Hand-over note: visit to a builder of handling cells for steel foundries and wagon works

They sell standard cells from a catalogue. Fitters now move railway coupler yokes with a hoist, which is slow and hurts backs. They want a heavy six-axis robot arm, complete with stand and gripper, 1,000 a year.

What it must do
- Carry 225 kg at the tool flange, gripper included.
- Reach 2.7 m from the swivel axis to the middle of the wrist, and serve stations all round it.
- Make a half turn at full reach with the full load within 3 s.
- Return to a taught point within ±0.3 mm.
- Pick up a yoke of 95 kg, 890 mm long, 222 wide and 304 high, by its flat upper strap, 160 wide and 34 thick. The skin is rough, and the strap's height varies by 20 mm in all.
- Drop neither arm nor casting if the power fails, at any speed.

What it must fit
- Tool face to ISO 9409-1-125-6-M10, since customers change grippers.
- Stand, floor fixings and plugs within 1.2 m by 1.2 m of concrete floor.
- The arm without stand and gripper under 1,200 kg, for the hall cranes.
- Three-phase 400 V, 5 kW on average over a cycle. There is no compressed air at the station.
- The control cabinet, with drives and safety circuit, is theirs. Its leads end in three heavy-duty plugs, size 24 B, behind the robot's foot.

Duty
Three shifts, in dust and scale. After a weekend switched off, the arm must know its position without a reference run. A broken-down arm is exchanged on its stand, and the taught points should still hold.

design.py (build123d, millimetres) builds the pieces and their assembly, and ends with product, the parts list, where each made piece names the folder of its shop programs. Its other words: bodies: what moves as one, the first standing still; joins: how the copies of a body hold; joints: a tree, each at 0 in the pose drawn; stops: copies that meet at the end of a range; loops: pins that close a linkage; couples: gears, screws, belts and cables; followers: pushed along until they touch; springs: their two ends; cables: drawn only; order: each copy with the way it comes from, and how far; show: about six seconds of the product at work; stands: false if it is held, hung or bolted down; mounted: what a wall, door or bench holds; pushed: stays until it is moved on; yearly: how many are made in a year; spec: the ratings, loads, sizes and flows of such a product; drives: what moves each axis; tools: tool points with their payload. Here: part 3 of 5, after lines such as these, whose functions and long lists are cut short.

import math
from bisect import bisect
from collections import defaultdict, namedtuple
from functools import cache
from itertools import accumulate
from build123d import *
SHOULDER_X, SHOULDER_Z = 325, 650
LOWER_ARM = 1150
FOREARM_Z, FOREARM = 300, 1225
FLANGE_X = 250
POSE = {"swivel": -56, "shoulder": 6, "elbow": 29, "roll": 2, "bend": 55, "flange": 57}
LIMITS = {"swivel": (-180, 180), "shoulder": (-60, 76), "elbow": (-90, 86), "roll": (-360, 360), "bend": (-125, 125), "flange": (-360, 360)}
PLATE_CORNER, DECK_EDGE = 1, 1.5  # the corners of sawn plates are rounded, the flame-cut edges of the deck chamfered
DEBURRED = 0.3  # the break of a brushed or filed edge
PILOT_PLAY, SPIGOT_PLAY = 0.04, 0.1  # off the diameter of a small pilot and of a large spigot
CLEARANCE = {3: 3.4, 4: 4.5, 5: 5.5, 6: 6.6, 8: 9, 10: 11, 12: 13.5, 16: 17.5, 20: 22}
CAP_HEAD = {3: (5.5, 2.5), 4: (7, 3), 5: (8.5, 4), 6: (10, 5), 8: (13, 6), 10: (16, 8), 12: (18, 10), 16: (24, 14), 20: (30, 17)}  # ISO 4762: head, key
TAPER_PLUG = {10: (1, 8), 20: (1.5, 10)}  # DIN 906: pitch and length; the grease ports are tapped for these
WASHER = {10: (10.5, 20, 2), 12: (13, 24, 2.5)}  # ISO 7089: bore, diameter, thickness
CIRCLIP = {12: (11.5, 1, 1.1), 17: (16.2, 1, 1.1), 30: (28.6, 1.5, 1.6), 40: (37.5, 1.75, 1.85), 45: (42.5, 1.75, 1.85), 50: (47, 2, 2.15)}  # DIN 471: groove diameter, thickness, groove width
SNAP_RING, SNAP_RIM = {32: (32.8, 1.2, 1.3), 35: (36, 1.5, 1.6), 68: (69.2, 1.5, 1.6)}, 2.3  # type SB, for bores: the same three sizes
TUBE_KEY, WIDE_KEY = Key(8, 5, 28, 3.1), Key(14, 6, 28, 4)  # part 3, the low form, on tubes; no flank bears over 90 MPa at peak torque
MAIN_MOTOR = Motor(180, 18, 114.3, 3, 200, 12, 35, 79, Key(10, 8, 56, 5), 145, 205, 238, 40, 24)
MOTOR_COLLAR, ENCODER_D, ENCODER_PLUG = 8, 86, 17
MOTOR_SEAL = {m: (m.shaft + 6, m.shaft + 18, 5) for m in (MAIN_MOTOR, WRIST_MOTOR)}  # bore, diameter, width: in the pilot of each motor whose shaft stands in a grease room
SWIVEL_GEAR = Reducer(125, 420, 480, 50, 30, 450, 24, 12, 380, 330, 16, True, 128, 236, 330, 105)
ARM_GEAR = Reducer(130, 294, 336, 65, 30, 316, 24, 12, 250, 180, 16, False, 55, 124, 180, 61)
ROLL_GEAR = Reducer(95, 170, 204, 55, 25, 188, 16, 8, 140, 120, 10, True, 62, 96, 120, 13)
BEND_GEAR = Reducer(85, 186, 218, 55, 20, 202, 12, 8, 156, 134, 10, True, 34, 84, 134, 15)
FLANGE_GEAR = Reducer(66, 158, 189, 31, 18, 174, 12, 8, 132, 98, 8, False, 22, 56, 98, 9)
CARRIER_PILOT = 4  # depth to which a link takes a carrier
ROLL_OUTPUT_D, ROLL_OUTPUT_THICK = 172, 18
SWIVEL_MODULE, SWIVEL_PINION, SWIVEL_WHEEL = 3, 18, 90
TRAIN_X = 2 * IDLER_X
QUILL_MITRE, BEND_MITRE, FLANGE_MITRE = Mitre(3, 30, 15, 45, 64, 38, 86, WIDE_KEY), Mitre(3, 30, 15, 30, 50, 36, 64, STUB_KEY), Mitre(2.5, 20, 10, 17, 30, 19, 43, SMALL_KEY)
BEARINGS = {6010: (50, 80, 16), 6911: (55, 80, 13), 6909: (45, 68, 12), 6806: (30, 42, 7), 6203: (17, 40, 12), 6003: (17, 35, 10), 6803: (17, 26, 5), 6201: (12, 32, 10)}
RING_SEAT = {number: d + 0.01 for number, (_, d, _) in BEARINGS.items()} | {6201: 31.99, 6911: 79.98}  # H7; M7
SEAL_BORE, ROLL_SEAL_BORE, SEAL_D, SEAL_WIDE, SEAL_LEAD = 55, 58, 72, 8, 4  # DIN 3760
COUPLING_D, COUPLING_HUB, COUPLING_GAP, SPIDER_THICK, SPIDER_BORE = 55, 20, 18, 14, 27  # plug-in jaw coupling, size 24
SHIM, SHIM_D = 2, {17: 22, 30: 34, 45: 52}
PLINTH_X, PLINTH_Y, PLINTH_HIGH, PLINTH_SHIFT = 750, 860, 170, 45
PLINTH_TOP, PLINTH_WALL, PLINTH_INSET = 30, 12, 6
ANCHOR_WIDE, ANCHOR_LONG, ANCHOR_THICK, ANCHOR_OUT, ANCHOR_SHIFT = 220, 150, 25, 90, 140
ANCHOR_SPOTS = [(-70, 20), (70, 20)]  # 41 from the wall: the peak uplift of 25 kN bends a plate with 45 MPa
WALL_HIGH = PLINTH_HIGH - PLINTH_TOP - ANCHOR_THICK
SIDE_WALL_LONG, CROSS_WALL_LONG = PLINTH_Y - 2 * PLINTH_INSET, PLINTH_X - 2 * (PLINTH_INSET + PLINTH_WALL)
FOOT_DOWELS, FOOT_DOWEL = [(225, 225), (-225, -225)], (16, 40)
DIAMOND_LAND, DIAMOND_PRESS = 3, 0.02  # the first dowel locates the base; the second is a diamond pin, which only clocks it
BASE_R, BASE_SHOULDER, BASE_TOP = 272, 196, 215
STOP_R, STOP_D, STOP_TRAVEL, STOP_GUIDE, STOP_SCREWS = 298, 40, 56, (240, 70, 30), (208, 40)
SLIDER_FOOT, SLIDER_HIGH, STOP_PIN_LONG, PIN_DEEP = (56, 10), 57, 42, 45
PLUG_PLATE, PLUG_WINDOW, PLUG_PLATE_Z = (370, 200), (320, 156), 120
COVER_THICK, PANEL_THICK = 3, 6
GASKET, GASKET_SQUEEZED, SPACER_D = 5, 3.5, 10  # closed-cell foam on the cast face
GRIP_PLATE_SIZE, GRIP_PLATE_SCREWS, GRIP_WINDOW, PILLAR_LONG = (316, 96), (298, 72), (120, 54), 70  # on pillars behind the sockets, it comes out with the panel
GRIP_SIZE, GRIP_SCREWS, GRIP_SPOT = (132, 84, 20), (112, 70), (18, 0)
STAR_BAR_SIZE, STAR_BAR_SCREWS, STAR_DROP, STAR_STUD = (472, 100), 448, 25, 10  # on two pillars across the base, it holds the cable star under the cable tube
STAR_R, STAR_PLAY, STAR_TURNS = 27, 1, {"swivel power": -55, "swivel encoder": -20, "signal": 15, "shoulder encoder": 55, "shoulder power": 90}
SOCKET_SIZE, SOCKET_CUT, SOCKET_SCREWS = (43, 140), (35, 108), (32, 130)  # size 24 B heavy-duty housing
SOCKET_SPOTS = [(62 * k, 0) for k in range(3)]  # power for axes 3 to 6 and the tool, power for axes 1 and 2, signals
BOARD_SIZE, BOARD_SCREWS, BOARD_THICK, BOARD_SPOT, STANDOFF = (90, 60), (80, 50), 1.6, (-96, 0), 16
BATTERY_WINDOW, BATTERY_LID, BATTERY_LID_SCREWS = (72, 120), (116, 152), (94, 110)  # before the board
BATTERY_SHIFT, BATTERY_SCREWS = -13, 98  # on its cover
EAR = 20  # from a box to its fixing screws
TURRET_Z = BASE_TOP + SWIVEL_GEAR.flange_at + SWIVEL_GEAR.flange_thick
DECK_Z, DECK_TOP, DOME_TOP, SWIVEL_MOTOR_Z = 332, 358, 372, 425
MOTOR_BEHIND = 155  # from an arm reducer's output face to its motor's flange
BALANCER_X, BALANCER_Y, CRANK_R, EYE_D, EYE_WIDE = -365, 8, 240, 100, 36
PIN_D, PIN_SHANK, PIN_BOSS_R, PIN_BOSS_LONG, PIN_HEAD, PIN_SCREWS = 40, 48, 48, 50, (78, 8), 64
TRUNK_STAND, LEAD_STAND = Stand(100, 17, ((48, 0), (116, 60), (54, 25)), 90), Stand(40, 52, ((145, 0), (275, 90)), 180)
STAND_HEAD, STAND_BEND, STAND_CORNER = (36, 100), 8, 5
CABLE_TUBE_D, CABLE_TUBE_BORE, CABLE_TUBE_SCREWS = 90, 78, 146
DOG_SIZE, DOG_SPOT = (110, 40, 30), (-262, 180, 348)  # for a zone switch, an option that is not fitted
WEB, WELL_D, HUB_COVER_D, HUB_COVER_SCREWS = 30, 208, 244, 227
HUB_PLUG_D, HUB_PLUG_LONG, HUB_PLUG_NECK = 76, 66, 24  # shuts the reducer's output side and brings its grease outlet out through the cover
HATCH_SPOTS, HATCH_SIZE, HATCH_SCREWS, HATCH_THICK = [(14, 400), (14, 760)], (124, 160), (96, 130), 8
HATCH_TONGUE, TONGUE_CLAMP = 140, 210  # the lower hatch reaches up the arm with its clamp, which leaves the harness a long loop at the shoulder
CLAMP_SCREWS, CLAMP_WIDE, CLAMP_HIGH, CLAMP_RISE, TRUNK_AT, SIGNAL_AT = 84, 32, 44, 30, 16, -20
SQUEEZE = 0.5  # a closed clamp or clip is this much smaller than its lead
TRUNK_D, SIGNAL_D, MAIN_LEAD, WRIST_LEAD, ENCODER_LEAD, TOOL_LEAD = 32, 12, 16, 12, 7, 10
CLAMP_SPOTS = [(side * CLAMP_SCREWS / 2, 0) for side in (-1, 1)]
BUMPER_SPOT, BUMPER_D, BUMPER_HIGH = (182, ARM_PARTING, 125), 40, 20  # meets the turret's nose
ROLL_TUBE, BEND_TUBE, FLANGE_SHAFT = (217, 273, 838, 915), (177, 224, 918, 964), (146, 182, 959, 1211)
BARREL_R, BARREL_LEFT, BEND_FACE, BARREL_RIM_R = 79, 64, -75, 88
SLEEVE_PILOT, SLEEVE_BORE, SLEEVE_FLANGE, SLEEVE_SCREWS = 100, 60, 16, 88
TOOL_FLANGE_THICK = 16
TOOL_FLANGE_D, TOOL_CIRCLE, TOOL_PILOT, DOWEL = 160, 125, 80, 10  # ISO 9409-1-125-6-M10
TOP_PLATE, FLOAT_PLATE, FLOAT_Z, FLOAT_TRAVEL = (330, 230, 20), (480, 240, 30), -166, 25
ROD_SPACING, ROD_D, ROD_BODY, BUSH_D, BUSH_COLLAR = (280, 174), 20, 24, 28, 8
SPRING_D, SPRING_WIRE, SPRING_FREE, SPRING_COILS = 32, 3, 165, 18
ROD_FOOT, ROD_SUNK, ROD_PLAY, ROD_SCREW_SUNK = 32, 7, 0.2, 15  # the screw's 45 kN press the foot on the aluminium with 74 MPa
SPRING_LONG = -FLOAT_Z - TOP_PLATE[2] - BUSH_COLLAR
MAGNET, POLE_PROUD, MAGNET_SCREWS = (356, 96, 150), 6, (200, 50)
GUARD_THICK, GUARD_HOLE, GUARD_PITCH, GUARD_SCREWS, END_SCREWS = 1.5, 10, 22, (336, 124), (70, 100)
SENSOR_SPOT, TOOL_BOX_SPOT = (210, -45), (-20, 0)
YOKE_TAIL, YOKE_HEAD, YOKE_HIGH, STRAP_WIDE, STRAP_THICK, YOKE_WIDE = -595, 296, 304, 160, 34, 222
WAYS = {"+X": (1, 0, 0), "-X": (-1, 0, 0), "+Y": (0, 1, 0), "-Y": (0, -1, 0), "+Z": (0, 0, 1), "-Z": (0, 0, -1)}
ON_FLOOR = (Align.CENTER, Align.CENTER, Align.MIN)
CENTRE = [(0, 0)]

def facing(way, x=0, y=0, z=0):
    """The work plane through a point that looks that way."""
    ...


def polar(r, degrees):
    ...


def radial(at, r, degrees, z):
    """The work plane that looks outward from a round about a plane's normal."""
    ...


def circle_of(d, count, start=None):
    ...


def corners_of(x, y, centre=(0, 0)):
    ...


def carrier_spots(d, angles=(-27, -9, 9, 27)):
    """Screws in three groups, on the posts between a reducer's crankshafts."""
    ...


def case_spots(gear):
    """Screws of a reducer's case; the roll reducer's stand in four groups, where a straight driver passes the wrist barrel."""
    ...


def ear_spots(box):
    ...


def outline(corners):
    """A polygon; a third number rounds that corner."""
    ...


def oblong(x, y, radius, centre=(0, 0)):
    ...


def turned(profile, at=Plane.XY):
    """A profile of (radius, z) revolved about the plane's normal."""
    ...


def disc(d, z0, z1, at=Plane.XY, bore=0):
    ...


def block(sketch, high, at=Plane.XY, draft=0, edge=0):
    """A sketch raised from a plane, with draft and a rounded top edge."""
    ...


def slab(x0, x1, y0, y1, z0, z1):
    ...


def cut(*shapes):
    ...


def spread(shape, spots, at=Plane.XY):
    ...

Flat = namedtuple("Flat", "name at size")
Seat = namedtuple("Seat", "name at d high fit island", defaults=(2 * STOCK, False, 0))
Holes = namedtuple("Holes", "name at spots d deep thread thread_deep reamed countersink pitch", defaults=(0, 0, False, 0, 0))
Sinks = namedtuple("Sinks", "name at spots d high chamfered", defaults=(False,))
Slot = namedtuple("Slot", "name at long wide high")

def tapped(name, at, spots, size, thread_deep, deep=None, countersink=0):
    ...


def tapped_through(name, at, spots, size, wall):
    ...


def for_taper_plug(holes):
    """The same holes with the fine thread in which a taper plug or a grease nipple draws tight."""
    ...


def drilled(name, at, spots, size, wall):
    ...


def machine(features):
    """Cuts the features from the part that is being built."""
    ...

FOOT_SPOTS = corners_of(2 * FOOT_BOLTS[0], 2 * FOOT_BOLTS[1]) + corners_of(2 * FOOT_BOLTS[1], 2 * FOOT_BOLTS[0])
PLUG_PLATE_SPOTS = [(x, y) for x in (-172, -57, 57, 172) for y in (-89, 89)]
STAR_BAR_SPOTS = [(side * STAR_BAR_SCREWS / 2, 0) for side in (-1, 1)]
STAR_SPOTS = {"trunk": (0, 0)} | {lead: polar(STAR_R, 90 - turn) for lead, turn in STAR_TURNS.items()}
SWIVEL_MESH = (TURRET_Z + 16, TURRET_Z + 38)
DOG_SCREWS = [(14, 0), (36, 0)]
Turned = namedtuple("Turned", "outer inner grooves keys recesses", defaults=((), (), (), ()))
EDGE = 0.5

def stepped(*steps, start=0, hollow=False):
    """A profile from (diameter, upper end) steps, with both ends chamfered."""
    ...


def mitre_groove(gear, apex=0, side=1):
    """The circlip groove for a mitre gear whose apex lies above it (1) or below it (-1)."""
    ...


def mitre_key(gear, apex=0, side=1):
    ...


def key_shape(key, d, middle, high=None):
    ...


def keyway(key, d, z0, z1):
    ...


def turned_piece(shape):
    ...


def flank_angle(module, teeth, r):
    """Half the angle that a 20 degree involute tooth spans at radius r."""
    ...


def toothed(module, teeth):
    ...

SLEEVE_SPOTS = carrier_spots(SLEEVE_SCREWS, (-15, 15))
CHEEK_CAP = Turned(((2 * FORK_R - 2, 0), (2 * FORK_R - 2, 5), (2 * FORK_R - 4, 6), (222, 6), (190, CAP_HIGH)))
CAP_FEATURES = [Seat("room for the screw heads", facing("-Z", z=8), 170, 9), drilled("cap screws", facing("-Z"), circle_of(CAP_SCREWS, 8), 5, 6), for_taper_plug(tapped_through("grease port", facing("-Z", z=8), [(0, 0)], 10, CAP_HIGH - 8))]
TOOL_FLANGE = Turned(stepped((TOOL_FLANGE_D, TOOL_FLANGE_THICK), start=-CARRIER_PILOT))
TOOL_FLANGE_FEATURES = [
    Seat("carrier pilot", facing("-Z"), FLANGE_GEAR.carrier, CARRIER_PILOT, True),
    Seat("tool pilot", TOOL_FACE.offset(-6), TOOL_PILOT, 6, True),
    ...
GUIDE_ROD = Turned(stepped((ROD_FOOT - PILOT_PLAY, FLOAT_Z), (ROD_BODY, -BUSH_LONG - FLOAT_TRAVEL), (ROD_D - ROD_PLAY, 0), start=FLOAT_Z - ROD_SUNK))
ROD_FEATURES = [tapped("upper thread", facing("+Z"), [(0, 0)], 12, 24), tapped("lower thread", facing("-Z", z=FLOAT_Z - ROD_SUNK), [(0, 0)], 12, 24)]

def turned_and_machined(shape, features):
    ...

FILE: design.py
def make_cheek_cap():
    return turned_and_machined(CHEEK_CAP, CAP_FEATURES)


def make_tool_flange():
    return turned_and_machined(TOOL_FLANGE, TOOL_FLANGE_FEATURES)


@cache
def make_guide_rod():
    return turned_and_machined(GUIDE_ROD, ROD_FEATURES)


# ================================================================ Plate and sheet
# size: x, y, thickness; holes: (diameter, spots); windows: (x, y, spots); edge: the chamfer round both faces
Sheet = namedtuple("Sheet", "size corner holes windows edge", defaults=((), (), 0))
WINDOW_CORNER = 3
SOCKET_SCREW_SPOTS = [s for spot in SOCKET_SPOTS for s in corners_of(*SOCKET_SCREWS, spot)]
BOARD_SPOTS = corners_of(*BOARD_SCREWS, BOARD_SPOT)
BATTERY_LID_SPOTS = corners_of(*BATTERY_LID_SCREWS)
EARTH_SPOT = (31, -68)
GUARD_SPOTS = [(GUARD_PITCH * column / 2, GUARD_PITCH * row / 2) for row in range(-5, 6) for column in range(-14, 15) if (row + column) % 2 == 0]

PLINTH_DECK = Sheet((PLINTH_X, PLINTH_Y, PLINTH_TOP), 8, edge=DECK_EDGE)
DECK_FACE = facing("+Z", y=-PLINTH_SHIFT, z=PLINTH_TOP)
DECK_FEATURES = [
    Flat("seat", facing("+Z", z=PLINTH_TOP), (PLINTH_X + 4, PLINTH_Y + 4)),
    tapped_through("foot bolts", DECK_FACE, FOOT_SPOTS, 20, PLINTH_TOP),
    Holes("dowel holes", DECK_FACE, FOOT_DOWELS, FOOT_DOWEL[0], FOOT_DOWEL[1] / 2 + 1, reamed=True)]
ANCHOR_PLATE = Sheet((ANCHOR_WIDE, ANCHOR_LONG, ANCHOR_THICK), 8, [(CLEARANCE[20], ANCHOR_SPOTS)])
HUB_COVER = Sheet((HUB_COVER_D, HUB_COVER_D, COVER_THICK), HUB_COVER_D / 2, [(CLEARANCE[6], circle_of(HUB_COVER_SCREWS, 6)), (HUB_PLUG_NECK + 1, CENTRE)])
HATCH = Sheet((*HATCH_SIZE, HATCH_THICK), 14, [(CLEARANCE[6], corners_of(*HATCH_SCREWS))])
HATCH_FEATURES = [tapped_through("clamp screws", facing("+Z", z=HATCH_THICK), CLAMP_SPOTS, 6, HATCH_THICK)]
LONG_HATCH = Sheet((HATCH_SIZE[0], HATCH_SIZE[1] + HATCH_TONGUE, HATCH_THICK), HATCH.corner, [(CLEARANCE[6], corners_of(*HATCH_SCREWS, (0, -HATCH_TONGUE / 2)))])
LONG_HATCH_FEATURES = [tapped_through("clamp screws", facing("+Z", 0, TONGUE_CLAMP - HATCH_TONGUE / 2, HATCH_THICK), CLAMP_SPOTS, 6, HATCH_THICK)]
PLUG_PANEL = Sheet((*PLUG_PLATE, PANEL_THICK), 10, [(CLEARANCE[6], PLUG_PLATE_SPOTS)], [(*SOCKET_CUT, SOCKET_SPOTS), (*BATTERY_WINDOW, [BOARD_SPOT])], DEBURRED)
PANEL_INSIDE = facing("+Z", z=PANEL_THICK)
PLUG_PANEL_FEATURES = [
    tapped_through("socket screws", PANEL_INSIDE, SOCKET_SCREW_SPOTS, 4, PANEL_THICK),
    tapped_through("pillars and cover screws", PANEL_INSIDE, corners_of(*GRIP_PLATE_SCREWS) + corners_of(*BATTERY_LID_SCREWS, BOARD_SPOT), 6, PANEL_THICK),
    tapped_through("earth screw", PANEL_INSIDE, [EARTH_SPOT], 6, PANEL_THICK)]
PANEL_GASKET = Sheet((*PLUG_PLATE, GASKET), 10, [(SPACER_D, PLUG_PLATE_SPOTS)], [(*PLUG_WINDOW, [(0, 0)])])
GRIP_PLATE = Sheet((*GRIP_PLATE_SIZE, PANEL_THICK), 6, [(CLEARANCE[6], corners_of(*GRIP_PLATE_SCREWS))], [(*GRIP_WINDOW, [GRIP_SPOT])])
GRIP_SPOTS = corners_of(*GRIP_SCREWS, GRIP_SPOT)
GRIP_PLATE_FEATURES = [tapped_through("frame screws", PANEL_INSIDE, GRIP_SPOTS, 5, PANEL_THICK), Holes("standoff holes", PANEL_INSIDE, BOARD_SPOTS, 4.2, PANEL_THICK + 1)]
STAR_BAR = Sheet((*STAR_BAR_SIZE, PANEL_THICK), 8, [(CLEARANCE[6], STAR_BAR_SPOTS), (CABLE_TUBE_BORE, CENTRE)], edge=DEBURRED)
STAR_BAR_FEATURES = [tapped_through("star screws", PANEL_INSIDE, corners_of(*GRIP_SCREWS), 5, PANEL_THICK)]
BATTERY_COVER = Sheet((*BATTERY_LID, PANEL_THICK), 8, [(CLEARANCE[6], BATTERY_LID_SPOTS)])
BATTERY_COVER_FEATURES = [tapped_through("battery screws", PANEL_INSIDE, [(BATTERY_SHIFT, side * BATTERY_SCREWS / 2) for side in (-1, 1)], 4, PANEL_THICK)]
BATTERY_GASKET = Sheet((*BATTERY_LID, GASKET), 8, [(SPACER_D, BATTERY_LID_SPOTS)], [(*BATTERY_WINDOW, CENTRE)])
MAGNET_GUARD = Sheet((MAGNET[0], MAGNET[2] - POLE_PROUD - 2, GUARD_THICK), 3, [(CLEARANCE[5], corners_of(*GUARD_SCREWS)), (GUARD_HOLE, GUARD_SPOTS)], edge=DEBURRED)
MAGNET_END = Sheet((MAGNET[1] + 2 * GUARD_THICK, MAGNET[2] - POLE_PROUD - 2, GUARD_THICK), 3, [(CLEARANCE[5], corners_of(*END_SCREWS))])
DOG_FEATURES = [drilled("dog screws", facing("+Z", z=DOG_SIZE[2]), DOG_SCREWS, 8, DOG_SIZE[2])]
STOP_SEAT = facing("+Z", z=STOP_GUIDE[2] - 13)
STOP_GUIDE_FEATURES = [
    Slot("room for the foot", facing("-Z", z=SLIDER_FOOT[1] + 0.5), 2 * STOP_TRAVEL + SLIDER_FOOT[0] + 2, SLIDER_FOOT[0] + 1, SLIDER_FOOT[1] + 0.5),
    Slot("slot", facing("+Z", z=SLIDER_FOOT[1]), 2 * STOP_TRAVEL + STOP_D, STOP_D + 0.4, STOP_GUIDE[2] - SLIDER_FOOT[1]),
    Sinks("screw seats", STOP_SEAT, corners_of(*STOP_SCREWS), 20, 14),
    drilled("guide screws", STOP_SEAT, corners_of(*STOP_SCREWS), 12, STOP_SEAT.origin.Z)]

TOP_SHEET, FLOAT_SHEET = (Sheet(size, PLATE_CORNER, edge=EDGE) for size in (TOP_PLATE, FLOAT_PLATE))
ROD_SPOTS = corners_of(*ROD_SPACING)
TOOL_BOX = (90, 70, 36)
TOOL_CLIP = facing("+Y", -60, TOP_PLATE[1] / 2, -13)
FLOAT_CLIP = facing("+Z", 10, FLOAT_PLATE[1] / 2 - 8, FLOAT_Z).rotated((0, 0, 90))
TOP_PLATE_FEATURES = [
    Seat("ring pilot", facing("+Z", z=-5), TOOL_PILOT, 5, True),
    *[Seat("bush bore", facing("+Z", x, y, -TOP_PLATE[2] - 0.5), BUSH_D, TOP_PLATE[2] + 0.5, True) for x, y in ROD_SPOTS],
    drilled("tool screws", facing("+Z"), circle_of(TOOL_CIRCLE, 6), 10, TOP_PLATE[2]),
    tapped("cable clip screw", TOOL_CLIP, CENTRE, 6, 11),
    Holes("dowel hole", facing("+Z"), [(TOOL_CIRCLE / 2, 0)], DOWEL, 11, reamed=True)]
FLOAT_TOP, FLOAT_UNDER = facing("+Z", z=FLOAT_Z), facing("-Z", z=FLOAT_Z - FLOAT_PLATE[2])
FLOAT_PLATE_FEATURES = [
    drilled("rod screws", FLOAT_TOP, ROD_SPOTS, 12, FLOAT_PLATE[2]),
    *[Seat("rod pilot", facing("+Z", x, y, FLOAT_Z - ROD_SUNK), ROD_FOOT, ROD_SUNK, True) for x, y in ROD_SPOTS],
    Sinks("rod screw seats", FLOAT_UNDER.offset(-ROD_SCREW_SUNK), ROD_SPOTS, 26, ROD_SCREW_SUNK, True),
    drilled("magnet screws", FLOAT_TOP, corners_of(*MAGNET_SCREWS), 12, FLOAT_PLATE[2]),
    Holes("magnet lead", FLOAT_TOP, [TOOL_BOX_SPOT], 16, FLOAT_PLATE[2] + 1),
    tapped("terminal box screws", facing("+Z", *TOOL_BOX_SPOT, FLOAT_Z), ear_spots(TOOL_BOX), 6, 11),
    tapped("cable clip screw", FLOAT_CLIP, CENTRE, 6, 11),
    tapped_through("sensor thread", FLOAT_TOP, [SENSOR_SPOT], 18, FLOAT_PLATE[2]),
    tapped("spare threads", facing("+X", FLOAT_PLATE[0] / 2, 0, FLOAT_Z - FLOAT_PLATE[2] / 2), [(y, 0) for y in (-75, -25, 25, 75)], 10, 10, countersink=11)]


def sheet_piece(sheet, features=(), z=0):
    x, y, thick = sheet.size
    with BuildPart() as part:
        with BuildSketch(Plane.XY.offset(z)):
            if sheet.corner == x / 2:
                Circle(x / 2)
            else:
                add(oblong(x, y, sheet.corner))
            for d, spots in sheet.holes:
                with Locations(*spots):
                    Circle(d / 2, mode=Mode.SUBTRACT)
            for wide, high, spots in sheet.windows:
                with Locations(*spots):
                    RectangleRounded(wide, high, WINDOW_CORNER, mode=Mode.SUBTRACT)
        extrude(amount=thick)
        if sheet.edge:
            chamfer(part.faces().filter_by(Axis.Z).edges() if sheet.corner else part.edges(), sheet.edge)
        machine(features)
    return part.part


@cache
def make_plinth_deck():
    return sheet_piece(PLINTH_DECK, DECK_FEATURES)


@cache
def make_side_wall():
    return sheet_piece(Sheet((SIDE_WALL_LONG, PLINTH_WALL, WALL_HIGH), 0, edge=DEBURRED))


@cache
def make_cross_wall():
    return sheet_piece(Sheet((CROSS_WALL_LONG, PLINTH_WALL, WALL_HIGH), 0))


@cache
def make_anchor_plate():
    return sheet_piece(ANCHOR_PLATE)


@cache
def make_hub_cover():
    return sheet_piece(HUB_COVER)


@cache
def make_hatch():
    return sheet_piece(HATCH, HATCH_FEATURES)


def make_long_hatch():
    return sheet_piece(LONG_HATCH, LONG_HATCH_FEATURES)


@cache
def make_plug_panel():
    return sheet_piece(PLUG_PANEL, PLUG_PANEL_FEATURES)


def make_grip_plate():
    return sheet_piece(GRIP_PLATE, GRIP_PLATE_FEATURES)


def make_star_bar():
    return sheet_piece(STAR_BAR, STAR_BAR_FEATURES)


def stand_line(stand):
    """The middle of a stand's sheet, from the middle of its foot to that of its head."""
    corners = list(accumulate((Vector(polar(*leg)) for leg in stand.legs), initial=Vector(-stand.heel, PANEL_THICK / 2)))
    return [Vector(0, PANEL_THICK / 2), *corners[1:-1], corners[-1] - polar(STAND_HEAD[0] / 2, stand.legs[-1][1])]


def stand_seat(stand):
    """The face of a stand's head that takes the clamp; its Y runs with the leads."""
    head, (cos, sin) = stand_line(stand)[-1], polar(1, stand.legs[-1][1])
    return Plane((head.X, 0, head.Y), WAYS["-Y"], (-sin, 0, cos)).offset(PANEL_THICK / 2)


def stand_foot_spots(stand):
    return [polar(x, stand.turn) for x, _ in CLAMP_SPOTS]


def stand_features(stand):
    return [tapped_through("clamp screws", stand_seat(stand), CLAMP_SPOTS, 6, PANEL_THICK)]


def stand_piece(stand):
    with BuildPart() as part:
        with BuildSketch(Plane.XZ):
            with BuildLine():
                FilletPolyline(*stand_line(stand), radius=STAND_BEND + PANEL_THICK / 2)
            trace(line_width=PANEL_THICK)
        extrude(amount=stand.wide / 2, both=True)
        add(block(oblong(2 * stand.heel, stand.wide, STAND_CORNER), PANEL_THICK))
        add(block(oblong(*STAND_HEAD[::-1], STAND_CORNER), PANEL_THICK, stand_seat(stand).offset(-PANEL_THICK)))
        cut(*spread(disc(CLEARANCE[6], 0, PANEL_THICK), stand_foot_spots(stand)))
        machine(stand_features(stand))
    return part.part


def make_trunk_stand():
    return stand_piece(TRUNK_STAND)


def make_lead_stand():
    return stand_piece(LEAD_STAND)


def make_battery_cover():
    return sheet_piece(BATTERY_COVER, BATTERY_COVER_FEATURES)


def make_battery_gasket():
    return sheet_piece(BATTERY_GASKET)


def make_stop_guide():
    return sheet_piece(Sheet(STOP_GUIDE, 0), STOP_GUIDE_FEATURES)


@cache
def make_panel_gasket():
    return sheet_piece(PANEL_GASKET)


@cache
def make_magnet_guard():
    return sheet_piece(MAGNET_GUARD)


@cache
def make_magnet_end():
    return sheet_piece(MAGNET_END)


@cache
def make_zone_dog():
    return sheet_piece(Sheet(DOG_SIZE, 0), DOG_FEATURES)


@cache
def make_top_plate():
    return sheet_piece(TOP_SHEET, TOP_PLATE_FEATURES, -TOP_PLATE[2])


@cache
def make_float_plate():
    return sheet_piece(FLOAT_SHEET, FLOAT_PLATE_FEATURES, FLOAT_Z - FLOAT_PLATE[2])


def make_battery_board():
    return sheet_piece(Sheet((*BOARD_SIZE, BOARD_THICK), 0, [(3.2, corners_of(*BOARD_SCREWS))]))


@cache
def make_gripper_spring():
    return make_ring(SPRING_D - 2 * SPRING_WIRE, SPRING_D, SPRING_LONG)


# ================================================================ Standard parts
@cache
def make_ring(bore, d, thick):
    with BuildPart() as ring:
        Cylinder(d / 2, thick, align=ON_FLOOR)
        Hole(bore / 2)
    return ring.part


def hexagon(flats, z0, z1):
    return block(outline(circle_of(flats / math.cos(math.pi / 6), 6, 0)), z1 - z0, Plane.XY.offset(z0))


@cache
def make_screw(d, long):
    head, key = CAP_HEAD[d]
    with BuildPart() as screw:
        add(turned([(0, -long), (d / 2 - 0.4, -long), (d / 2, 0.4 - long), (d / 2, 0), (head / 2, 0), (head / 2, 0.9 * d), (head / 2 - 0.1 * d, d), (0, d)]))
        cut(hexagon(key, 0.45 * d, d))
    return screw.part


def make_anchor_bolt():  # its length in the concrete is left off
    with BuildPart() as bolt:
        add([disc(20, -ANCHOR_THICK, 0), disc(40, 0, 3), hexagon(30, 3, 13)])
    return bolt.part


@cache
def make_screw_plug(d):  # its thread's taper of 1:16 is not drawn
    _, long = TAPER_PLUG[d]
    with BuildPart() as plug:
        add(disc(d, -long, 0))
        cut(hexagon(d / 2, -long / 2, 0))
    return plug.part


@cache
def make_grease_nipple():
    with BuildPart() as nipple:
        add(turned([(0, -6), (5, -6), (5, 4), (2.4, 7), (2.4, 9), (3.3, 10.5), (2.2, 13), (0, 13)]))
        add(hexagon(12, 0, 4))
    return nipple.part


def make_pillar(long=PILLAR_LONG, stud=PANEL_THICK):
    with BuildPart() as pillar:
        add([hexagon(10, 0, long), disc(6, -stud, 0)])
        cut(disc(6, long - 14, long))
    return pillar.part


def make_dowel(d=DOWEL, long=20):
    return turned_piece(Turned(stepped((d, long))))


def make_diamond_pin(d, long):
    """Its upper half is relieved to two lands, which face along Y."""
    land = (DIAMOND_LAND / 2, d / 2)
    with BuildPart() as pin:
        add(turned_piece(Turned(stepped((d + DIAMOND_PRESS, long / 2), (d - PILOT_PLAY, long)))))
        with BuildSketch(Plane.XY.offset(long / 2)):
            Circle(d)
            Polygon((d / 2 - 2, 0), land, (-land[0], land[1]), (2 - d / 2, 0), (-land[0], -land[1]), (land[0], -land[1]), align=None, mode=Mode.SUBTRACT)
        extrude(amount=long / 2, mode=Mode.SUBTRACT)
    return pin.part


@cache
def make_key(key):
    with BuildPart() as part:
        add(key_shape(key, 0, 0))
    return part.part


@cache
def make_circlip(d):
    groove, thick, _ = CIRCLIP[d]
    rim = 1.2 + d / 12
    with BuildPart() as clip:
        with BuildSketch():
            Circle(groove / 2 + rim)
            with Locations(*[(groove / 2 + 0.7 * rim, side * rim) for side in (-1, 1)]):
                Circle(0.75 * rim)
                Circle(0.25 * rim, mode=Mode.SUBTRACT)
            Circle(groove / 2, mode=Mode.SUBTRACT)
            Rectangle(d, 0.6 * rim, align=(Align.MIN, Align.CENTER), mode=Mode.SUBTRACT)
        extrude(amount=thick)
    return clip.part


def make_snap_ring(d):
    groove, thick, _ = SNAP_RING[d]
    with BuildPart() as ring:
        with BuildSketch():
            Circle(groove / 2)
            Circle(groove / 2 - SNAP_RIM, mode=Mode.SUBTRACT)
            Rectangle(d, 6, align=(Align.MIN, Align.CENTER), mode=Mode.SUBTRACT)
        extrude(amount=thick)
    return ring.part


@cache
def make_bearing_ring(number, outer):
    bore, d, wide = BEARINGS[number]
    race, ball = bore / 2 + 0.16 * (d - bore), 0.1 * (d - bore)
    play, foot = (0.1, d / 2) if outer else (0, bore / 2)
    low, high = 0.3 * wide - play / 4, 0.7 * wide + play / 4
    with BuildPart() as ring:
        add(turned([(foot, 0), (race + play, 0), (race + play, low), (race + ball + play / 2, low), (race + ball + play / 2, high), (race + play, high), (race + play, wide), (foot, wide)]))
    return ring.part


@cache
def make_lip_seal(bore=SEAL_BORE, d=SEAL_D, wide=SEAL_WIDE):
    """The open side, which faces the grease, is up."""
    r, rim = bore / 2, d / 2
    with BuildPart() as seal:
        add(turned([(r + 1, 0), (rim, 0), (rim, wide), (rim - 2, wide), (rim - 2, 2), (r + 3, 2), (r + 3, wide - 1), (r + 1, wide - 1), (r, wide - 2.5)]))
    return seal.part


@cache
def make_o_ring(bore, cord):
    with BuildPart() as ring:
        Torus((bore + cord) / 2, cord / 2)
    return ring.part


@cache
def make_mitre_gear(gear):
    """The apex is the origin; the gear lies below it."""
    r, m, root2 = gear.module * gear.teeth / 2, gear.module, math.sqrt(2)
    toe = 1 - gear.face / (r * root2)
    on_back_cone = lambda h: (r + h / root2, -r + h / root2)
    flank = [(on_back_cone(h), flank_angle(m, gear.teeth * root2, r * root2 + h) * root2) for h in (-1.5 * m, -0.1 * m, m)]
    heel = [Vector(*polar(q, side * a), z) for side in (-1, 1) for (q, z), a in flank[::-side]]
    heel = [p * (2 * r / (p.X - p.Z)) for p in heel]
    tooth = Solid.make_loft([Wire.make_polygon([p * f for p in heel]) for f in (0.995, toe)], ruled=True)
    (root_r, root_z), (rim_r, rim_z) = on_back_cone(-1.25 * m), on_back_cone(-3 * m)
    nose = gear.front / -root_z
    with BuildPart() as part:
        add(turned([(gear.bore / 2, -gear.back), (gear.hub / 2, -gear.back), (gear.hub / 2, rim_z), (rim_r, rim_z), (root_r, root_z), (root_r * nose, -gear.front), (gear.bore / 2, -gear.front)]))
        with PolarLocations(0, gear.teeth):
            add(tooth)
        cut(keyway(gear.key, gear.bore, -gear.back, 0))
    return part.part


COUPLING_X = FLANGE_SHAFT[0] - 2  # the spider's middle, which is the origin of all three parts
HUB_SCREW = facing("+Y", -19.5, 6, -(COUPLING_GAP + COUPLING_HUB) / 2)


def jaws(count, z0, z1):
    with BuildPart() as part:
        with BuildSketch(Plane.XY.offset(z0)):
            with PolarLocations(0, count, 22.5):
                Polygon(polar(18, -15), polar(40, -15), polar(40, 15), polar(18, 15), align=None)
        extrude(amount=z1 - z0)
    return part.part


def make_coupling_hub(bore, key):
    face, back = -COUPLING_GAP / 2, -COUPLING_GAP / 2 - COUPLING_HUB
    with BuildPart() as hub:
        add([disc(COUPLING_D, back, face, bore=bore), jaws(4, face, SPIDER_THICK / 2) & disc(COUPLING_D, face, -face)])
        cut(keyway(key, bore, back, face), slab(-COUPLING_D, 0, -1, 1, back, face))
        cut(disc(11, 0, 30, HUB_SCREW), disc(CLEARANCE[6], -6, 0, HUB_SCREW), disc(6, -40, 0, HUB_SCREW))
    return hub.part


def make_coupling_spider():
    with BuildPart() as spider:
        add(disc(COUPLING_D - 1, -SPIDER_THICK / 2, SPIDER_THICK / 2, bore=SPIDER_BORE))
        cut(jaws(8, -SPIDER_THICK, SPIDER_THICK))
        with PolarLocations(23, 8):  # pips keep it midway between the hubs
            Cylinder(2, COUPLING_GAP - 0.2)
    return spider.part


# ---------------------------------------------------------------- Servo motors: the flange is z = 0, the shaft points up, the sockets toward +Y
def motor_section(motor, less=0):
    half, notch = motor.square / 2 - less, motor.circle / 2 / math.sqrt(2) - motor.screw
    quarter = [(half, notch, 3), (notch, notch, motor.screw), (notch, half, 3)]
    return outline([(*tuple(Vector(x, y).rotate(Axis.Z, turn))[:2], r) for turn in (0, 90, 180, 270) for x, y, r in quarter])


def motor_bearings(motor):
    return (-motor.flange, -motor.stator)


def power_socket(motor):
    return facing("+Y", 0, motor.square / 2 + 4, -(motor.stator + motor.brake) / 2)


def encoder_socket(motor):
    return facing("+Y", 0, ENCODER_D / 2 + 4, -(motor.brake + motor.long) / 2)


@cache
def make_stator(motor):
    with BuildPart() as stator:
        add(block(oblong(motor.square, motor.square, motor.square / 9), motor.flange, facing("-Z")))
        add(block(motor_section(motor), motor.stator, facing("-Z"), edge=1.5))
        add(disc(motor.pilot - PILOT_PLAY, 0, motor.pilot_long))
        cut(*spread(disc(CLEARANCE[motor.screw], -motor.flange, 0), circle_of(motor.circle, 4)))
        cut(disc(motor.square / 2 + 2, 16 - motor.stator, -motor.flange - 4), disc(motor.shaft + 7, -motor.stator, motor.pilot_long))
        cut(*[disc(2 * motor.shaft + 0.1, z - 0.03, z + 12.03) for z in motor_bearings(motor)])
        cut(disc(MOTOR_SEAL[motor][1], motor.pilot_long - MOTOR_SEAL[motor][2], motor.pilot_long))
    return stator.part


@cache
def make_motor_bearing(motor):
    return make_ring(motor.shaft + 0.1, 2 * motor.shaft, 12)


@cache
def make_rotor(motor):
    with BuildPart() as rotor:
        add(disc(motor.shaft, 6 - motor.brake, motor.shaft_long))
        add(disc(motor.shaft + 6, 12.03 - motor.flange, MOTOR_COLLAR))
        add(disc(motor.shaft + 6, 12.03 - motor.stator, -motor.flange - 0.03))
        add(disc(motor.square / 2, 20 - motor.stator, -motor.flange - 8))  # magnets
        add(disc(0.6 * motor.square, -motor.stator - 10, -motor.stator - 0.3))  # brake disc
        add(disc(10, 12 - motor.long, 6 - motor.brake))
        add(disc(50, 12 - motor.long, 14 - motor.long))  # code disc
        add(key_shape(motor.key, motor.shaft, motor.shaft_long - 4 - motor.key.long / 2))
        cut(disc(motor.screw, motor.shaft_long - 2.5 * motor.screw, motor.shaft_long))
    return rotor.part


@cache
def make_brake(motor):
    with BuildPart() as brake:
        add(block(motor_section(motor), motor.brake - motor.stator, facing("-Z", z=-motor.stator), edge=2.5))
        add(block(oblong(motor.plug + 10, motor.plug + 10, 4), 6, power_socket(motor).offset(-6)))
        add(disc(motor.plug, 0, 12, power_socket(motor)))
        cut(disc(0.6 * motor.square + 4, -motor.stator - 10.3, -motor.stator), disc(motor.shaft + 2, -motor.brake, -motor.stator))
    return brake.part


@cache
def make_encoder(motor):
    with BuildPart() as encoder:
        add(turned([(0, -motor.long), (ENCODER_D / 2, -motor.long, 6), (ENCODER_D / 2, -motor.brake), (30, -motor.brake), (30, 8 - motor.long), (0, 8 - motor.long)]))
        add(block(oblong(24, 20, 3), 10, encoder_socket(motor).offset(-10)))
        add(disc(ENCODER_PLUG, 0, 12, encoder_socket(motor)))
    return encoder.part


def plug_mouth(d):
    return (d + 10, 0, 20 + d / 2)


@cache
def make_plug(d):
    """An angled round plug with a coupling nut; the lead leaves along +X."""
    reach, _, high = plug_mouth(d)
    with BuildPart() as plug:
        add(turned([(d / 2, 0), (d / 2 + 3, 0), (d / 2 + 3, 16), (d / 2, 16), (d / 2, high + d / 2 + 2, d / 4), (0, high + d / 2 + 2), (0, 14), (d / 2, 14)]))
        add(disc(0.7 * d, 0, reach, facing("+X", z=high)))
    return plug.part


# ---------------------------------------------------------------- Reducers; lobes, pins and first-stage teeth are left plain
def race_d(gear):
    return round(gear.carrier + 0.55 * (gear.body - gear.carrier))


def levels(gear):
    """Front bearing, the two discs and rear bearing: the top of each, and their common thickness."""
    thick = round(0.14 * gear.long)
    first = round(0.38 * gear.long)
    return [thick + 1 - first, -first, -first - thick - 1, -first - 2 * thick - 2], thick


def ring_groove_z(gear):
    return 10 - gear.flange_at if gear is BEND_GEAR else -gear.flange_at - gear.flange_thick - 9


def crank_spots(gear):
    return circle_of(gear.cranks, 3, 0)


def crank_d(gear):
    return round((gear.cranks - gear.sun) / 2.4)


def posts(gear, z0, z1, play=0):
    with BuildPart() as part:
        with BuildSketch(Plane.XY.offset(z0)):
            for a in (60, 180, 300):
                SlotArc(Edge.make_circle(gear.posts / 2, start_angle=a - 27, end_angle=a + 27), 1.7 * gear.out_screw + play)
        extrude(amount=z1 - z0)
    return part.part


SWIVEL_DRAIN = radial(Plane.XY, SWIVEL_GEAR.flange / 2, 120, BASE_TOP + 9 - TURRET_Z)


@cache
def make_reducer_case(gear):
    tops, thick = levels(gear)
    top = -ROLL_OUTPUT_THICK - 2 if gear is ROLL_GEAR else -CARRIER_PILOT - 2
    with BuildPart() as case:
        add(turned_piece(Turned(stepped((gear.body - SPIGOT_PLAY, -gear.flange_at - gear.flange_thick), (gear.flange, -gear.flange_at), (gear.body - SPIGOT_PLAY, top), start=-gear.long))))
        cut(disc(gear.carrier + 1, -gear.long, 0), disc(race_d(gear) + 0.2, tops[3] - thick - 0.05, tops[0] + 0.05))
        cut(disc(gear.body + 2, ring_groove_z(gear) - 2, ring_groove_z(gear) + 2, bore=gear.body - 5))
        cut(*spread(disc(CLEARANCE[gear.case_screw], -gear.long, 0), case_spots(gear)))
        if gear is SWIVEL_GEAR:
            machine([for_taper_plug(tapped("drain", SWIVEL_DRAIN, CENTRE, 10, 12, 42))])
    return case.part


@cache
def make_carrier(gear):
    tops, thick = levels(gear)
    with BuildPart() as carrier:
        add(turned_piece(Turned(stepped((gear.carrier - SPIGOT_PLAY, 0), start=tops[1] + 1))))
        add(disc(gear.carrier - SPIGOT_PLAY, -gear.long, tops[3]))
        add(posts(gear, tops[3], tops[1] + 1))
        if gear is ROLL_GEAR:
            add(disc(ROLL_OUTPUT_D, -ROLL_OUTPUT_THICK, 0))
            cut(disc(SLEEVE_PILOT, -CARRIER_PILOT, 0), *spread(disc(6, -18, 0), SLEEVE_SPOTS))
        if gear is SWIVEL_GEAR:
            cut(*spread(disc(6, -gear.long, 12 - gear.long), circle_of(CABLE_TUBE_SCREWS, 4)))
        cut(disc(gear.sun + 0.2, -gear.long, 0))
        if gear is not ARM_GEAR:
            cut(disc(gear.sun + 6.2, 2.95 - gear.long, 8.05 - gear.long))
        cut(*spread(disc(gear.cranks - gear.sun + 2, -16, 0), crank_spots(gear)))
        cut(*spread(disc(crank_d(gear), 4 - gear.long, 0), crank_spots(gear)))
        hole = disc(CLEARANCE[gear.out_screw], -gear.long, 0) if gear.through else disc(gear.out_screw, -2 * gear.out_screw, 0)
        cut(*spread(hole, carrier_spots(gear.out_circle)))
    return carrier.part


@cache
def make_main_bearing(gear):
    return make_ring(gear.carrier, race_d(gear), levels(gear)[1])


ECCENTRICITY = 1.5


@cache
def make_cycloid_disc(gear):
    thick = levels(gear)[1]
    with BuildPart() as wheel:
        add(disc(race_d(gear) - 2 * ECCENTRICITY - 0.4, 0, thick, bore=gear.sun + 2 * ECCENTRICITY + 2))
        cut(posts(gear, 0, thick, 2 * ECCENTRICITY + 2), *spread(disc(crank_d(gear) + 5, 0, thick), crank_spots(gear)))
    return wheel.part


@cache
def make_crankshaft(gear):
    tops, thick = levels(gear)
    with BuildPart() as crank:
        add(disc(crank_d(gear), 4 - gear.long, -5))
        add(disc(gear.cranks - gear.sun - 0.4, -15, -6))
        for top, side in zip(tops[1:3], (1, -1)):
            add(disc(crank_d(gear) + 5, top - thick, top, facing("+Z", side * ECCENTRICITY)))
    return crank.part


def sun_shaft(gear, top=-5):
    """The input gear of a reducer, with the collar by which it runs in the carrier."""
    r, foot = gear.sun / 2, -gear.long
    return turned([(0, foot + 1), (r, foot + 1), (r, foot + 3), (r + 3, foot + 3), (r + 3, foot + 8), (r, foot + 8), (r, top), (0, top)])


def make_centre_gear():
    with BuildPart() as gear:
        add(sun_shaft(SWIVEL_GEAR, SWIVEL_MESH[0] - TURRET_Z))
        add(block(toothed(SWIVEL_MODULE, SWIVEL_WHEEL), SWIVEL_MESH[1] - SWIVEL_MESH[0], Plane.XY.offset(SWIVEL_MESH[0] - TURRET_Z)))
        Hole(CABLE_TUBE_D / 2 + 3)
    return gear.part


PINION_WEB = 20  # between the motor's shaft end and the head of the draw screw

def motor_pinion(end):
    """The cuts that a reducer's input pinion has for a main motor's shaft, in the motor's frame."""
    m = MAIN_MOTOR
    seat = m.shaft_long + PINION_WEB
    return [disc(m.shaft, 0, m.shaft_long), keyway(m.key, m.shaft, 0, m.shaft_long), disc(CLEARANCE[m.screw], 0, end), disc(20, seat, end)]


def make_swivel_pinion():
    start, end = SWIVEL_MOTOR_Z - SWIVEL_MESH[1] - 3, SWIVEL_MOTOR_Z - SWIVEL_MESH[0] + 1
    with BuildPart() as pinion:
        add(disc(SEAL_BORE, MOTOR_COLLAR + 1, start))
        add(block(toothed(SWIVEL_MODULE, SWIVEL_PINION), end - start, Plane.XY.offset(start)))
        cut(*motor_pinion(end))
    return pinion.part


@cache
def make_arm_input_gear():
    with BuildPart() as gear:
        add(turned_piece(Turned(stepped((ARM_GEAR.sun, MOTOR_BEHIND - 5), start=MOTOR_COLLAR + 1))))
        cut(*motor_pinion(MOTOR_BEHIND))
    return gear.part


def make_roll_input_gear():
    with BuildPart() as gear:
        add(sun_shaft(ROLL_GEAR))
        Hole(25)
        cut(keyway(WIDE_KEY, 50, -ROLL_GEAR.long, 0))
    return gear.part


def mitre_stub(gear, d, at, reach):
    """A shaft end for a mitre gear whose apex is the origin of the plane."""
    shape = Turned(stepped((d, -gear.back - SHIM), (gear.bore, SHIM + 3.5 - gear.front), start=-reach), (), (mitre_groove(gear),), (mitre_key(gear),))
    return turned_piece(shape).moved(at.location)


def make_bend_input_shaft():
    with BuildPart() as shaft:
        add(sun_shaft(BEND_GEAR))
        add(mitre_stub(BEND_MITRE, BEND_GEAR.sun, facing("+Z", z=-BEND_FACE), 10 - BEND_FACE))
    return shaft.part


CARRIER_X = FLANGE_X - TOOL_FLANGE_THICK


def make_flange_input_shaft():
    with BuildPart() as shaft:
        add(sun_shaft(FLANGE_GEAR))
        add(mitre_stub(FLANGE_MITRE, FLANGE_GEAR.sun, facing("-Z", z=TRAIN_X - CARRIER_X), 60))
    return shaft.part


# ---------------------------------------------------------------- Gas balancer, which pulls; along X from its eye
BALANCER_RESERVE = 5  # of stroke left when the lower arm is upright and the pins are nearest
BALANCER_SHUT = SHOULDER_X - BALANCER_X - CRANK_R - BALANCER_RESERVE
BALANCER_STROKE, PISTON_X = 255, 74  # 229 at the end of the range, 249 on the squeezed buffer
BALANCER_D, JACKET_BORE, LINER_D, PISTON_D, PISTON_LONG, PISTON_ROD = 110, 96, 58, 50, 30, 25
# The rod side and the jacket round the liner hold 1.68 l at 155 bar with the arm upright: 22.8 kN on 1473 mm2.
# At 76 degrees 0.33 l are swept: 28.4 kN at rest and 31 after a quick move, on a lever of 239.


def balancer_eye():  # with its spherical roller bearing and grease nipple as one solid
    half = EYE_WIDE / 2
    with BuildPart() as eye:
        add(turned([(PIN_D / 2, -half), (26, -half), (26, 3 - half), (EYE_D / 2, 3 - half, 2), (EYE_D / 2, half - 3, 2), (26, half - 3), (26, half), (PIN_D / 2, half)]))
        add(disc(7, -2, 10, radial(Plane.XY, EYE_D / 2, 135, 0)))
    return eye.part


def make_balancer_cylinder():
    along, gland = facing("+X"), PISTON_X + PISTON_LONG + BALANCER_STROKE
    with BuildPart() as cylinder:
        add(turned([(0, 56), (BALANCER_D / 2, 56, 12), (BALANCER_D / 2, gland + 16, 4), (34, gland + 16), (34, gland + 30, 4), (0, gland + 30)], along))
        add([balancer_eye(), slab(40, 60, -26, 26, -12, 12), disc(14, 0, 12, facing("+X", gland + 16, 0, 43))])  # the last is the charging valve
        cut(disc(PISTON_D, PISTON_X, gland, along), disc(JACKET_BORE, PISTON_X, gland, along, LINER_D), disc(PISTON_ROD + 0.1, PISTON_X, gland + 30, along))
        cut(disc(8, -LINER_D / 2 - 2, LINER_D / 2 + 2, facing("+Z", gland - 5)))  # ports from the liner to the jacket
        cut(disc(4, 64, PISTON_X, along), disc(5, -3, BALANCER_D, facing("-Z", 66)))  # breather behind the piston
    return cylinder.part


def make_balancer_rod():
    piston = PISTON_X - BALANCER_SHUT
    with BuildPart() as rod:
        add([disc(PISTON_D - 0.1, piston, piston + PISTON_LONG, facing("+X")), disc(PISTON_ROD, piston, -52, facing("+X")), slab(-54, -40, -20, 20, -14, 14), balancer_eye()])
    return rod.part


# ---------------------------------------------------------------- Electrical fittings
@cache
def make_socket():
    with BuildPart() as socket:
        add(block(oblong(*SOCKET_SIZE, 4), 5))
        add(block(oblong(SOCKET_CUT[0] + 6, SOCKET_CUT[1] + 6, 4), 28))
        add(block(oblong(SOCKET_CUT[0] - 1, SOCKET_CUT[1] - 1, 4), 20, facing("-Z")))
        cut(block(oblong(*SOCKET_CUT, 2), 20, Plane.XY.offset(12)), *spread(disc(CLEARANCE[4], 0, 5), corners_of(*SOCKET_SCREWS)))
        with Locations((0, 0, 12)), GridLocations(7.5, 15, 4, 6):
            Cylinder(1.5, 10, align=ON_FLOOR)
    return socket.part


@cache
def make_eared_box(size, screw=6):
    """A closed box with a fixing ear at each end: junction boxes and the battery pack."""
    with BuildPart() as box:
        add(block(oblong(*size[:2], 6), size[2], edge=3))
        add(block(oblong(size[0] + 2 * EAR + 16, 20, 5), 3))
        with Locations(*ear_spots(size)):
            Hole(CLEARANCE[screw] / 2)
    return box.part


# Where the leads leave each box, and where they pass the frame in the base: diameter and place
JUNCTION_LEADS = {"trunk": (TRUNK_D, -19, 31), "signal": (SIGNAL_D, 30, 48), "tool": (TOOL_LEAD, 28, 16), "elbow power": (MAIN_LEAD, 30, 82), "elbow encoder": (ENCODER_LEAD, 39, 110),
                  "bend power": (WRIST_LEAD, 16, 124), "bend encoder": (ENCODER_LEAD, -38, 124), "flange power": (WRIST_LEAD, -8, 107), "flange encoder": (ENCODER_LEAD, -38, 99),
                  "roll power": (WRIST_LEAD, -8, 78), "roll encoder": (ENCODER_LEAD, -38, 74)}
TERMINAL_LEADS = {"sensor": (5, -18, 20)}
GRIPPED_LEADS = {"trunk": (TRUNK_D, 0, 0), "signal": (SIGNAL_D, -22, 18), "swivel power": (MAIN_LEAD, 62, 2), "shoulder power": (MAIN_LEAD, 62, -18),
                 "swivel encoder": (ENCODER_LEAD, -30, -14), "shoulder encoder": (ENCODER_LEAD, -32, 2)}
GLAND_D, NECK_LONG = {TRUNK_D: 50, MAIN_LEAD: 30, WRIST_LEAD: 24, TOOL_LEAD: 21, ENCODER_LEAD: 17, 5: 15}, 12
TOOL_SOCKET, TOOL_PLUG = facing("+Z", 15, 10, TOOL_BOX[2]).rotated((0, 0, 90)), 23


def make_lead_box(size, leads, side):
    """A box with a gland for each lead in one end."""
    with BuildPart() as box:
        add(make_eared_box(size))
        for d, y, z in leads.values():
            add(disc(GLAND_D[d], -4, NECK_LONG, facing("+X" if side > 0 else "-X", side * size[0] / 2, y, z)))
    return box.part


def make_terminal_box():
    with BuildPart() as box:
        add([make_lead_box(TOOL_BOX, TERMINAL_LEADS, 1), disc(TOOL_PLUG, 0, 12, TOOL_SOCKET)])
    return box.part


def make_cable_frame():  # its halves and rubber inserts as one solid
    with BuildPart() as frame:
        add(block(oblong(*GRIP_SIZE[:2], 6, GRIP_SPOT), GRIP_SIZE[2], edge=1))
        cut(*[disc(d, 0, GRIP_SIZE[2], facing("+Z", x, y)) for d, x, y in GRIPPED_LEADS.values()])
        cut(*spread(disc(CLEARANCE[5], 0, GRIP_SIZE[2]), GRIP_SPOTS))
    return frame.part


def make_cable_star():  # its frame's halves and the insert as one solid
    with BuildPart() as star:
        add(block(oblong(*GRIP_SIZE[:2], 6), GRIP_SIZE[2], edge=1))
        cut(disc(TRUNK_D - SQUEEZE, 0, GRIP_SIZE[2]))
        cut(*[disc(GRIPPED_LEADS[lead][0] + STAR_PLAY, 0, GRIP_SIZE[2], facing("+Z", *STAR_SPOTS[lead])) for lead in STAR_TURNS])
        cut(*spread(disc(CLEARANCE[5], 0, GRIP_SIZE[2]), corners_of(*GRIP_SCREWS)))
    return star.part


def make_tube_grommet():
    r = CABLE_TUBE_BORE / 2
    with BuildPart() as grommet:
        add(turned([(r - 2, -15), (r - 0.5, -15), (r + 0.3, -13), (r + 0.3, 0), (r + 4, 0), (r + 4, 8), (r - 2, 8, 5)]))
    return grommet.part


@cache
def make_clamp_block(high, *leads):  # its two halves as one solid
    with BuildPart() as clamp:
        add(block(oblong(CLAMP_SCREWS + 16, CLAMP_WIDE, 5), high, edge=2))
        cut(*[disc(d - SQUEEZE, -CLAMP_WIDE, CLAMP_WIDE, facing("+Y", x, 0, high / 2)) for d, x in leads])
        cut(*spread(disc(CLEARANCE[6], 0, high), CLAMP_SPOTS))
    return clamp.part


CLIP_EYE = (0, 15, 10)


@cache
def make_cable_clip():
    with BuildPart() as clip:
        add(slab(-7, 7, -7, CLIP_EYE[1], 0, 3))
        add(disc(18, -7, 7, facing("+X", *CLIP_EYE), bore=TOOL_LEAD - SQUEEZE))
        cut(disc(CLEARANCE[6], 0, 3))
    return clip.part


def make_bumper():
    with BuildPart() as bumper:
        add(turned([(0, -14), (5, -14), (5, 0), (BUMPER_D / 2, 0), (BUMPER_D / 2 - 2, BUMPER_HIGH, 6), (0, BUMPER_HIGH)]))
    return bumper.part


def make_sensor():
    with BuildPart() as sensor:
        add(disc(18, -FLOAT_PLATE[2] - 14, 55))
        add(hexagon(24, 0, 8))
    return sensor.part


# ---------------------------------------------------------------- Magnet and load
MAGNET_MIDDLE = -(MAGNET[2] - POLE_PROUD) / 2
GUARD_FACES = [facing("-Y", 0, -MAGNET[1] / 2, MAGNET_MIDDLE), facing("+Y", 0, MAGNET[1] / 2, MAGNET_MIDDLE)]
END_FACES = [facing("-X", -MAGNET[0] / 2, 0, MAGNET_MIDDLE), facing("+X", MAGNET[0] / 2, 0, MAGNET_MIDDLE)]
MAGNET_THREADS = [(Plane.XY, corners_of(*MAGNET_SCREWS), 12, 30), *[(at, corners_of(*GUARD_SCREWS), 5, 11) for at in GUARD_FACES], *[(at, corners_of(*END_SCREWS), 5, 11) for at in END_FACES]]


def make_magnet():
    with BuildPart() as magnet:
        add(block(oblong(*MAGNET[:2], 2), MAGNET[2] - POLE_PROUD, facing("-Z")))
        with Locations((0, 0, -MAGNET[2])), GridLocations(31, 31, 11, 3):
            Cylinder(14.5, POLE_PROUD, align=ON_FLOOR)
        for at, spots, d, deep in MAGNET_THREADS:
            cut(*spread(disc(d, -deep, 0), spots, at))
    return magnet.part


def make_yoke():
    strap, head, low = STRAP_WIDE / 2, YOKE_WIDE / 2, -YOKE_HIGH
    side = facing("-Y", y=YOKE_WIDE)
    plan = [(YOKE_TAIL - 5, strap), (60, strap, 200), (185, head, 80), (YOKE_HEAD, head, 16)]
    with BuildPart() as yoke:
        add(block(outline(plan + [(x, -y, *r) for x, y, *r in plan[::-1]]), YOKE_HIGH, facing("-Z")))
        fillet(yoke.edges().filter_by(Plane.XY), 9)
        add(block(outline([(YOKE_TAIL, 1, 40), (YOKE_TAIL, low - 1, 40), (YOKE_HEAD + 5, low - 1), (YOKE_HEAD + 5, 1)]), 2 * YOKE_WIDE, side), mode=Mode.INTERSECT)
        window = [(YOKE_TAIL + 40, -STRAP_THICK, 16), (YOKE_TAIL + 40, -62, 12), (YOKE_TAIL + 55, -78, 20), (YOKE_TAIL + 55, low + 78, 20), (YOKE_TAIL + 40, low + 62, 12), (YOKE_TAIL + 40, low + STRAP_THICK, 16), (194, low + STRAP_THICK, 22), (194, -STRAP_THICK, 22)]
        cut(block(outline(window), 2 * YOKE_WIDE, side))
        cut(block(oblong(YOKE_WIDE - 36, YOKE_HIGH - 76, 22), 200, facing("+X", 150, 0, low / 2)))
        for y in (-38, 62):
            add(block(outline([(140, low + 5), (160, low - 72, 20), (285, low - 72, 20), (298, low + 5)]), 24, facing("-Y", y=y), edge=5))
        add(slab(268, 284, -42, 42, low - 62, low + 5))
        cut(*[disc(22, 0, 2 * YOKE_WIDE, facing("-Y", x, YOKE_WIDE, low - 44)) for x in (180, 215, 250)])
        cut(block(oblong(64, 42, 18, (230, 0)), YOKE_HIGH + 1, facing("-Z")))
    return yoke.part


# ================================================================ Where the links stand
BASE = Pos(0, 0, PLINTH_HIGH)
TURRET = BASE * Rot(0, 0, POSE["swivel"])
ARM = TURRET * Pos(SHOULDER_X, 0, SHOULDER_Z) * Rot(0, POSE["shoulder"], 0)
ELBOW = ARM * Pos(0, 0, LOWER_ARM) * Rot(0, POSE["elbow"], 0)
TUBE = ELBOW * Pos(0, 0, FOREARM_Z)
BARREL = TUBE * Pos(FOREARM, 0, 0) * Rot(POSE["roll"], 0, 0)
FORK = BARREL * Rot(0, POSE["bend"], 0)
TOOL = FORK * Pos(FLANGE_X, 0, 0) * Rot(0, -90, 0) * Rot(0, 0, POSE["flange"])

# ================================================================ Assembly, step by step from the floor up
# Screws are class 12.9 and go in with thread locker, which also seals those that reach a grease room. The machined joint
# faces of the grease rooms are closed with liquid gasket. Neither film is a piece or a join
# Heads that carry the load on aluminium lie on hardened washers; an M12 is drawn to 45 kN there, which is 146 MPa.
places, bodies, joins, joints, couples, order = defaultdict(list), defaultdict(list), [], [], [], []
benches = [order]
FLIP = Rot(180, 0, 0)


def on(frame, way, x=0, y=0, z=0):
    return frame * facing(way, x, y, z).location


def up(z):
    return Pos(0, 0, z)


def clock(degrees):
    return Rot(0, 0, degrees)


def point(frame, x=0, y=0, z=0):
    return [round(v, 3) for v in (frame * Pos(x, y, z)).position]


def way(frame, x=0, y=0, z=1):
    return [round(v, 7) for v in ((frame * Pos(x, y, z)).position - frame.position).normalized()]


def put(piece, body, *spots):
    """Places copies of a piece on a body, and gives their names."""
    names = [f"{piece}-{len(places[piece]) + k + 1}" for k in range(len(spots))]
    places[piece] += spots
    bodies[body] += names
    return names


def step(names, frame, travel, side=1):
    """These copies come in along the Z of a frame."""
    benches[-1].append({"put": names, "from": way(frame, z=side), "travel": travel})
    return names


def fit(piece, body, at, travel=60, side=1):
    return step(put(piece, body, at), at, travel, side)[0]


def join(how, a, *others):
    joins.extend([a, b, how] for b in others)


def begin_group(name):
    benches[-1].append({"group": name, "steps": []})
    benches.append(benches[-1][-1]["steps"])


def end_group(frame, travel, side=1):
    benches.pop()
    step(["@" + benches[-1][-1]["group"]], frame, travel, side)


def screws(d, long, body, at, spots=((0, 0),)):
    step(put(f"Screw M{d}x{long}", body, *[at * Pos(*spot) for spot in spots]), at, long + 2)


def screws_in_turn(d, long, body, at, spots):
    for spot in spots:
        screws(d, long, body, at, [spot])


def circlip(d, body, face):
    return fit(f"Circlip {d}", body, face * clock(180), 12)


def washers(d, body, at, spots, piece=None):
    """Lays washers on a face, and gives the frame of their tops."""
    for spot in spots:
        fit(piece or f"Washer M{d}", body, at * Pos(*spot), 20)
    return at * up(WASHER[d][2])


def lay_key(seat, body, at, end=1):
    key, d, middle = seat
    path = [[round(key.high * v, 3) for v in way(at, 1, 0, 0)], [round(100 * v, 3) for v in way(at, z=end)]]
    benches[-1].append({"put": put(f"Key {key.wide}x{key.long}", body, at * Pos(d / 2, 0, middle)), "path": path})


def mitre(piece, gear, body, apex, shim_body=None):
    """A keyed mitre gear between its two shim packs, and the circlip."""
    fit(f"Shim {gear.bore}", shim_body or body, apex * up(-gear.back - SHIM))
    lay_key(mitre_key(gear), body, apex)
    fit(piece, body, apex)
    fit(f"Shim {gear.bore}", body, apex * up(-gear.front))
    circlip(gear.bore, body, apex * up(SHIM - gear.front))


def bearing(number, at, shaft_body, housing_body, seat, travel=80):
    """The seat is the copy that takes the tight ring."""
    inner, outer = put(f"Bearing {number} inner", shaft_body, at), put(f"Bearing {number} outer", housing_body, at)
    join("press", *(outer if RING_SEAT[number] < BEARINGS[number][1] else inner), seat)
    step(inner + outer, at, travel)


def lip_seal(body, at, housing, piece="Lip seal", side=1):
    join("press", fit(piece, body, at, side=side), housing)


def grease_fittings(body, at, spots):
    fit("Grease nipple", body, at * Pos(*spots[0]), 12)
    for spot in spots[1:]:
        fit("Drain plug", body, at * Pos(*spot), 12)


def grease_plugs(body, frame, *ports):
    for port in ports:
        fit("Drain plug", body, frame * port.location, 12)


def port_plugs(d, body, at, spots):
    step(put(f"Port plug M{d}", body, *[at * Pos(*spot) for spot in spots]), at, 20)


def clamp_stand(piece, stand, pad, *way_out):
    """Screws a stand to its pad on the turret, and gives the frame of its clamp."""
    foot = TURRET * pad.location
    benches[-1].append({"put": put(piece, "turret", foot * clock(stand.turn)), "path": [point(Rot(Z=POSE["swivel"]), *move) for move in way_out]})
    screws(6, 16, "turret", foot * up(PANEL_THICK), CLAMP_SPOTS)
    return foot * clock(stand.turn) * stand_seat(stand).location


def hinge(name, parent, child, at):
    limits = {"range": [limit - POSE[name] for limit in LIMITS[name]]} if name in LIMITS else {}
    joints.append({"name": name, "type": "hinge", "on": parent, "moves": child, "at": point(at), "axis": way(at), **limits})


def couple(follows, drive, ratio, a, b, unit=False):
    couples.append({"follows": follows, "drive": drive, "ratio": ratio, "between": [a, b], **({"unit": True} if unit else {})})


def reducer(name, gear, case_body, case_at, carrier_body, carrier_at):
    tops, thick = levels(gear)
    return (put(f"{name} case", case_body, case_at) + put(f"{name} carrier", carrier_body, carrier_at) + put(f"{name} O-ring", case_body, case_at * up(ring_groove_z(gear)))
            + put(f"{name} main bearing", carrier_body, *[carrier_at * up(z - thick) for z in tops[::3]])
            + put(f"{name} cycloid disc", carrier_body, *[carrier_at * Pos(side * ECCENTRICITY, 0, z - thick) for z, side in zip(tops[1:3], (1, -1))])
            + put(f"{name} crankshaft", carrier_body, *[carrier_at * Pos(*spot) for spot in crank_spots(gear)]))


def case_screws(gear, long, body, at):
    screws(gear.case_screw, long, body, at, case_spots(gear))


motor_parts, plugs = {}, {}
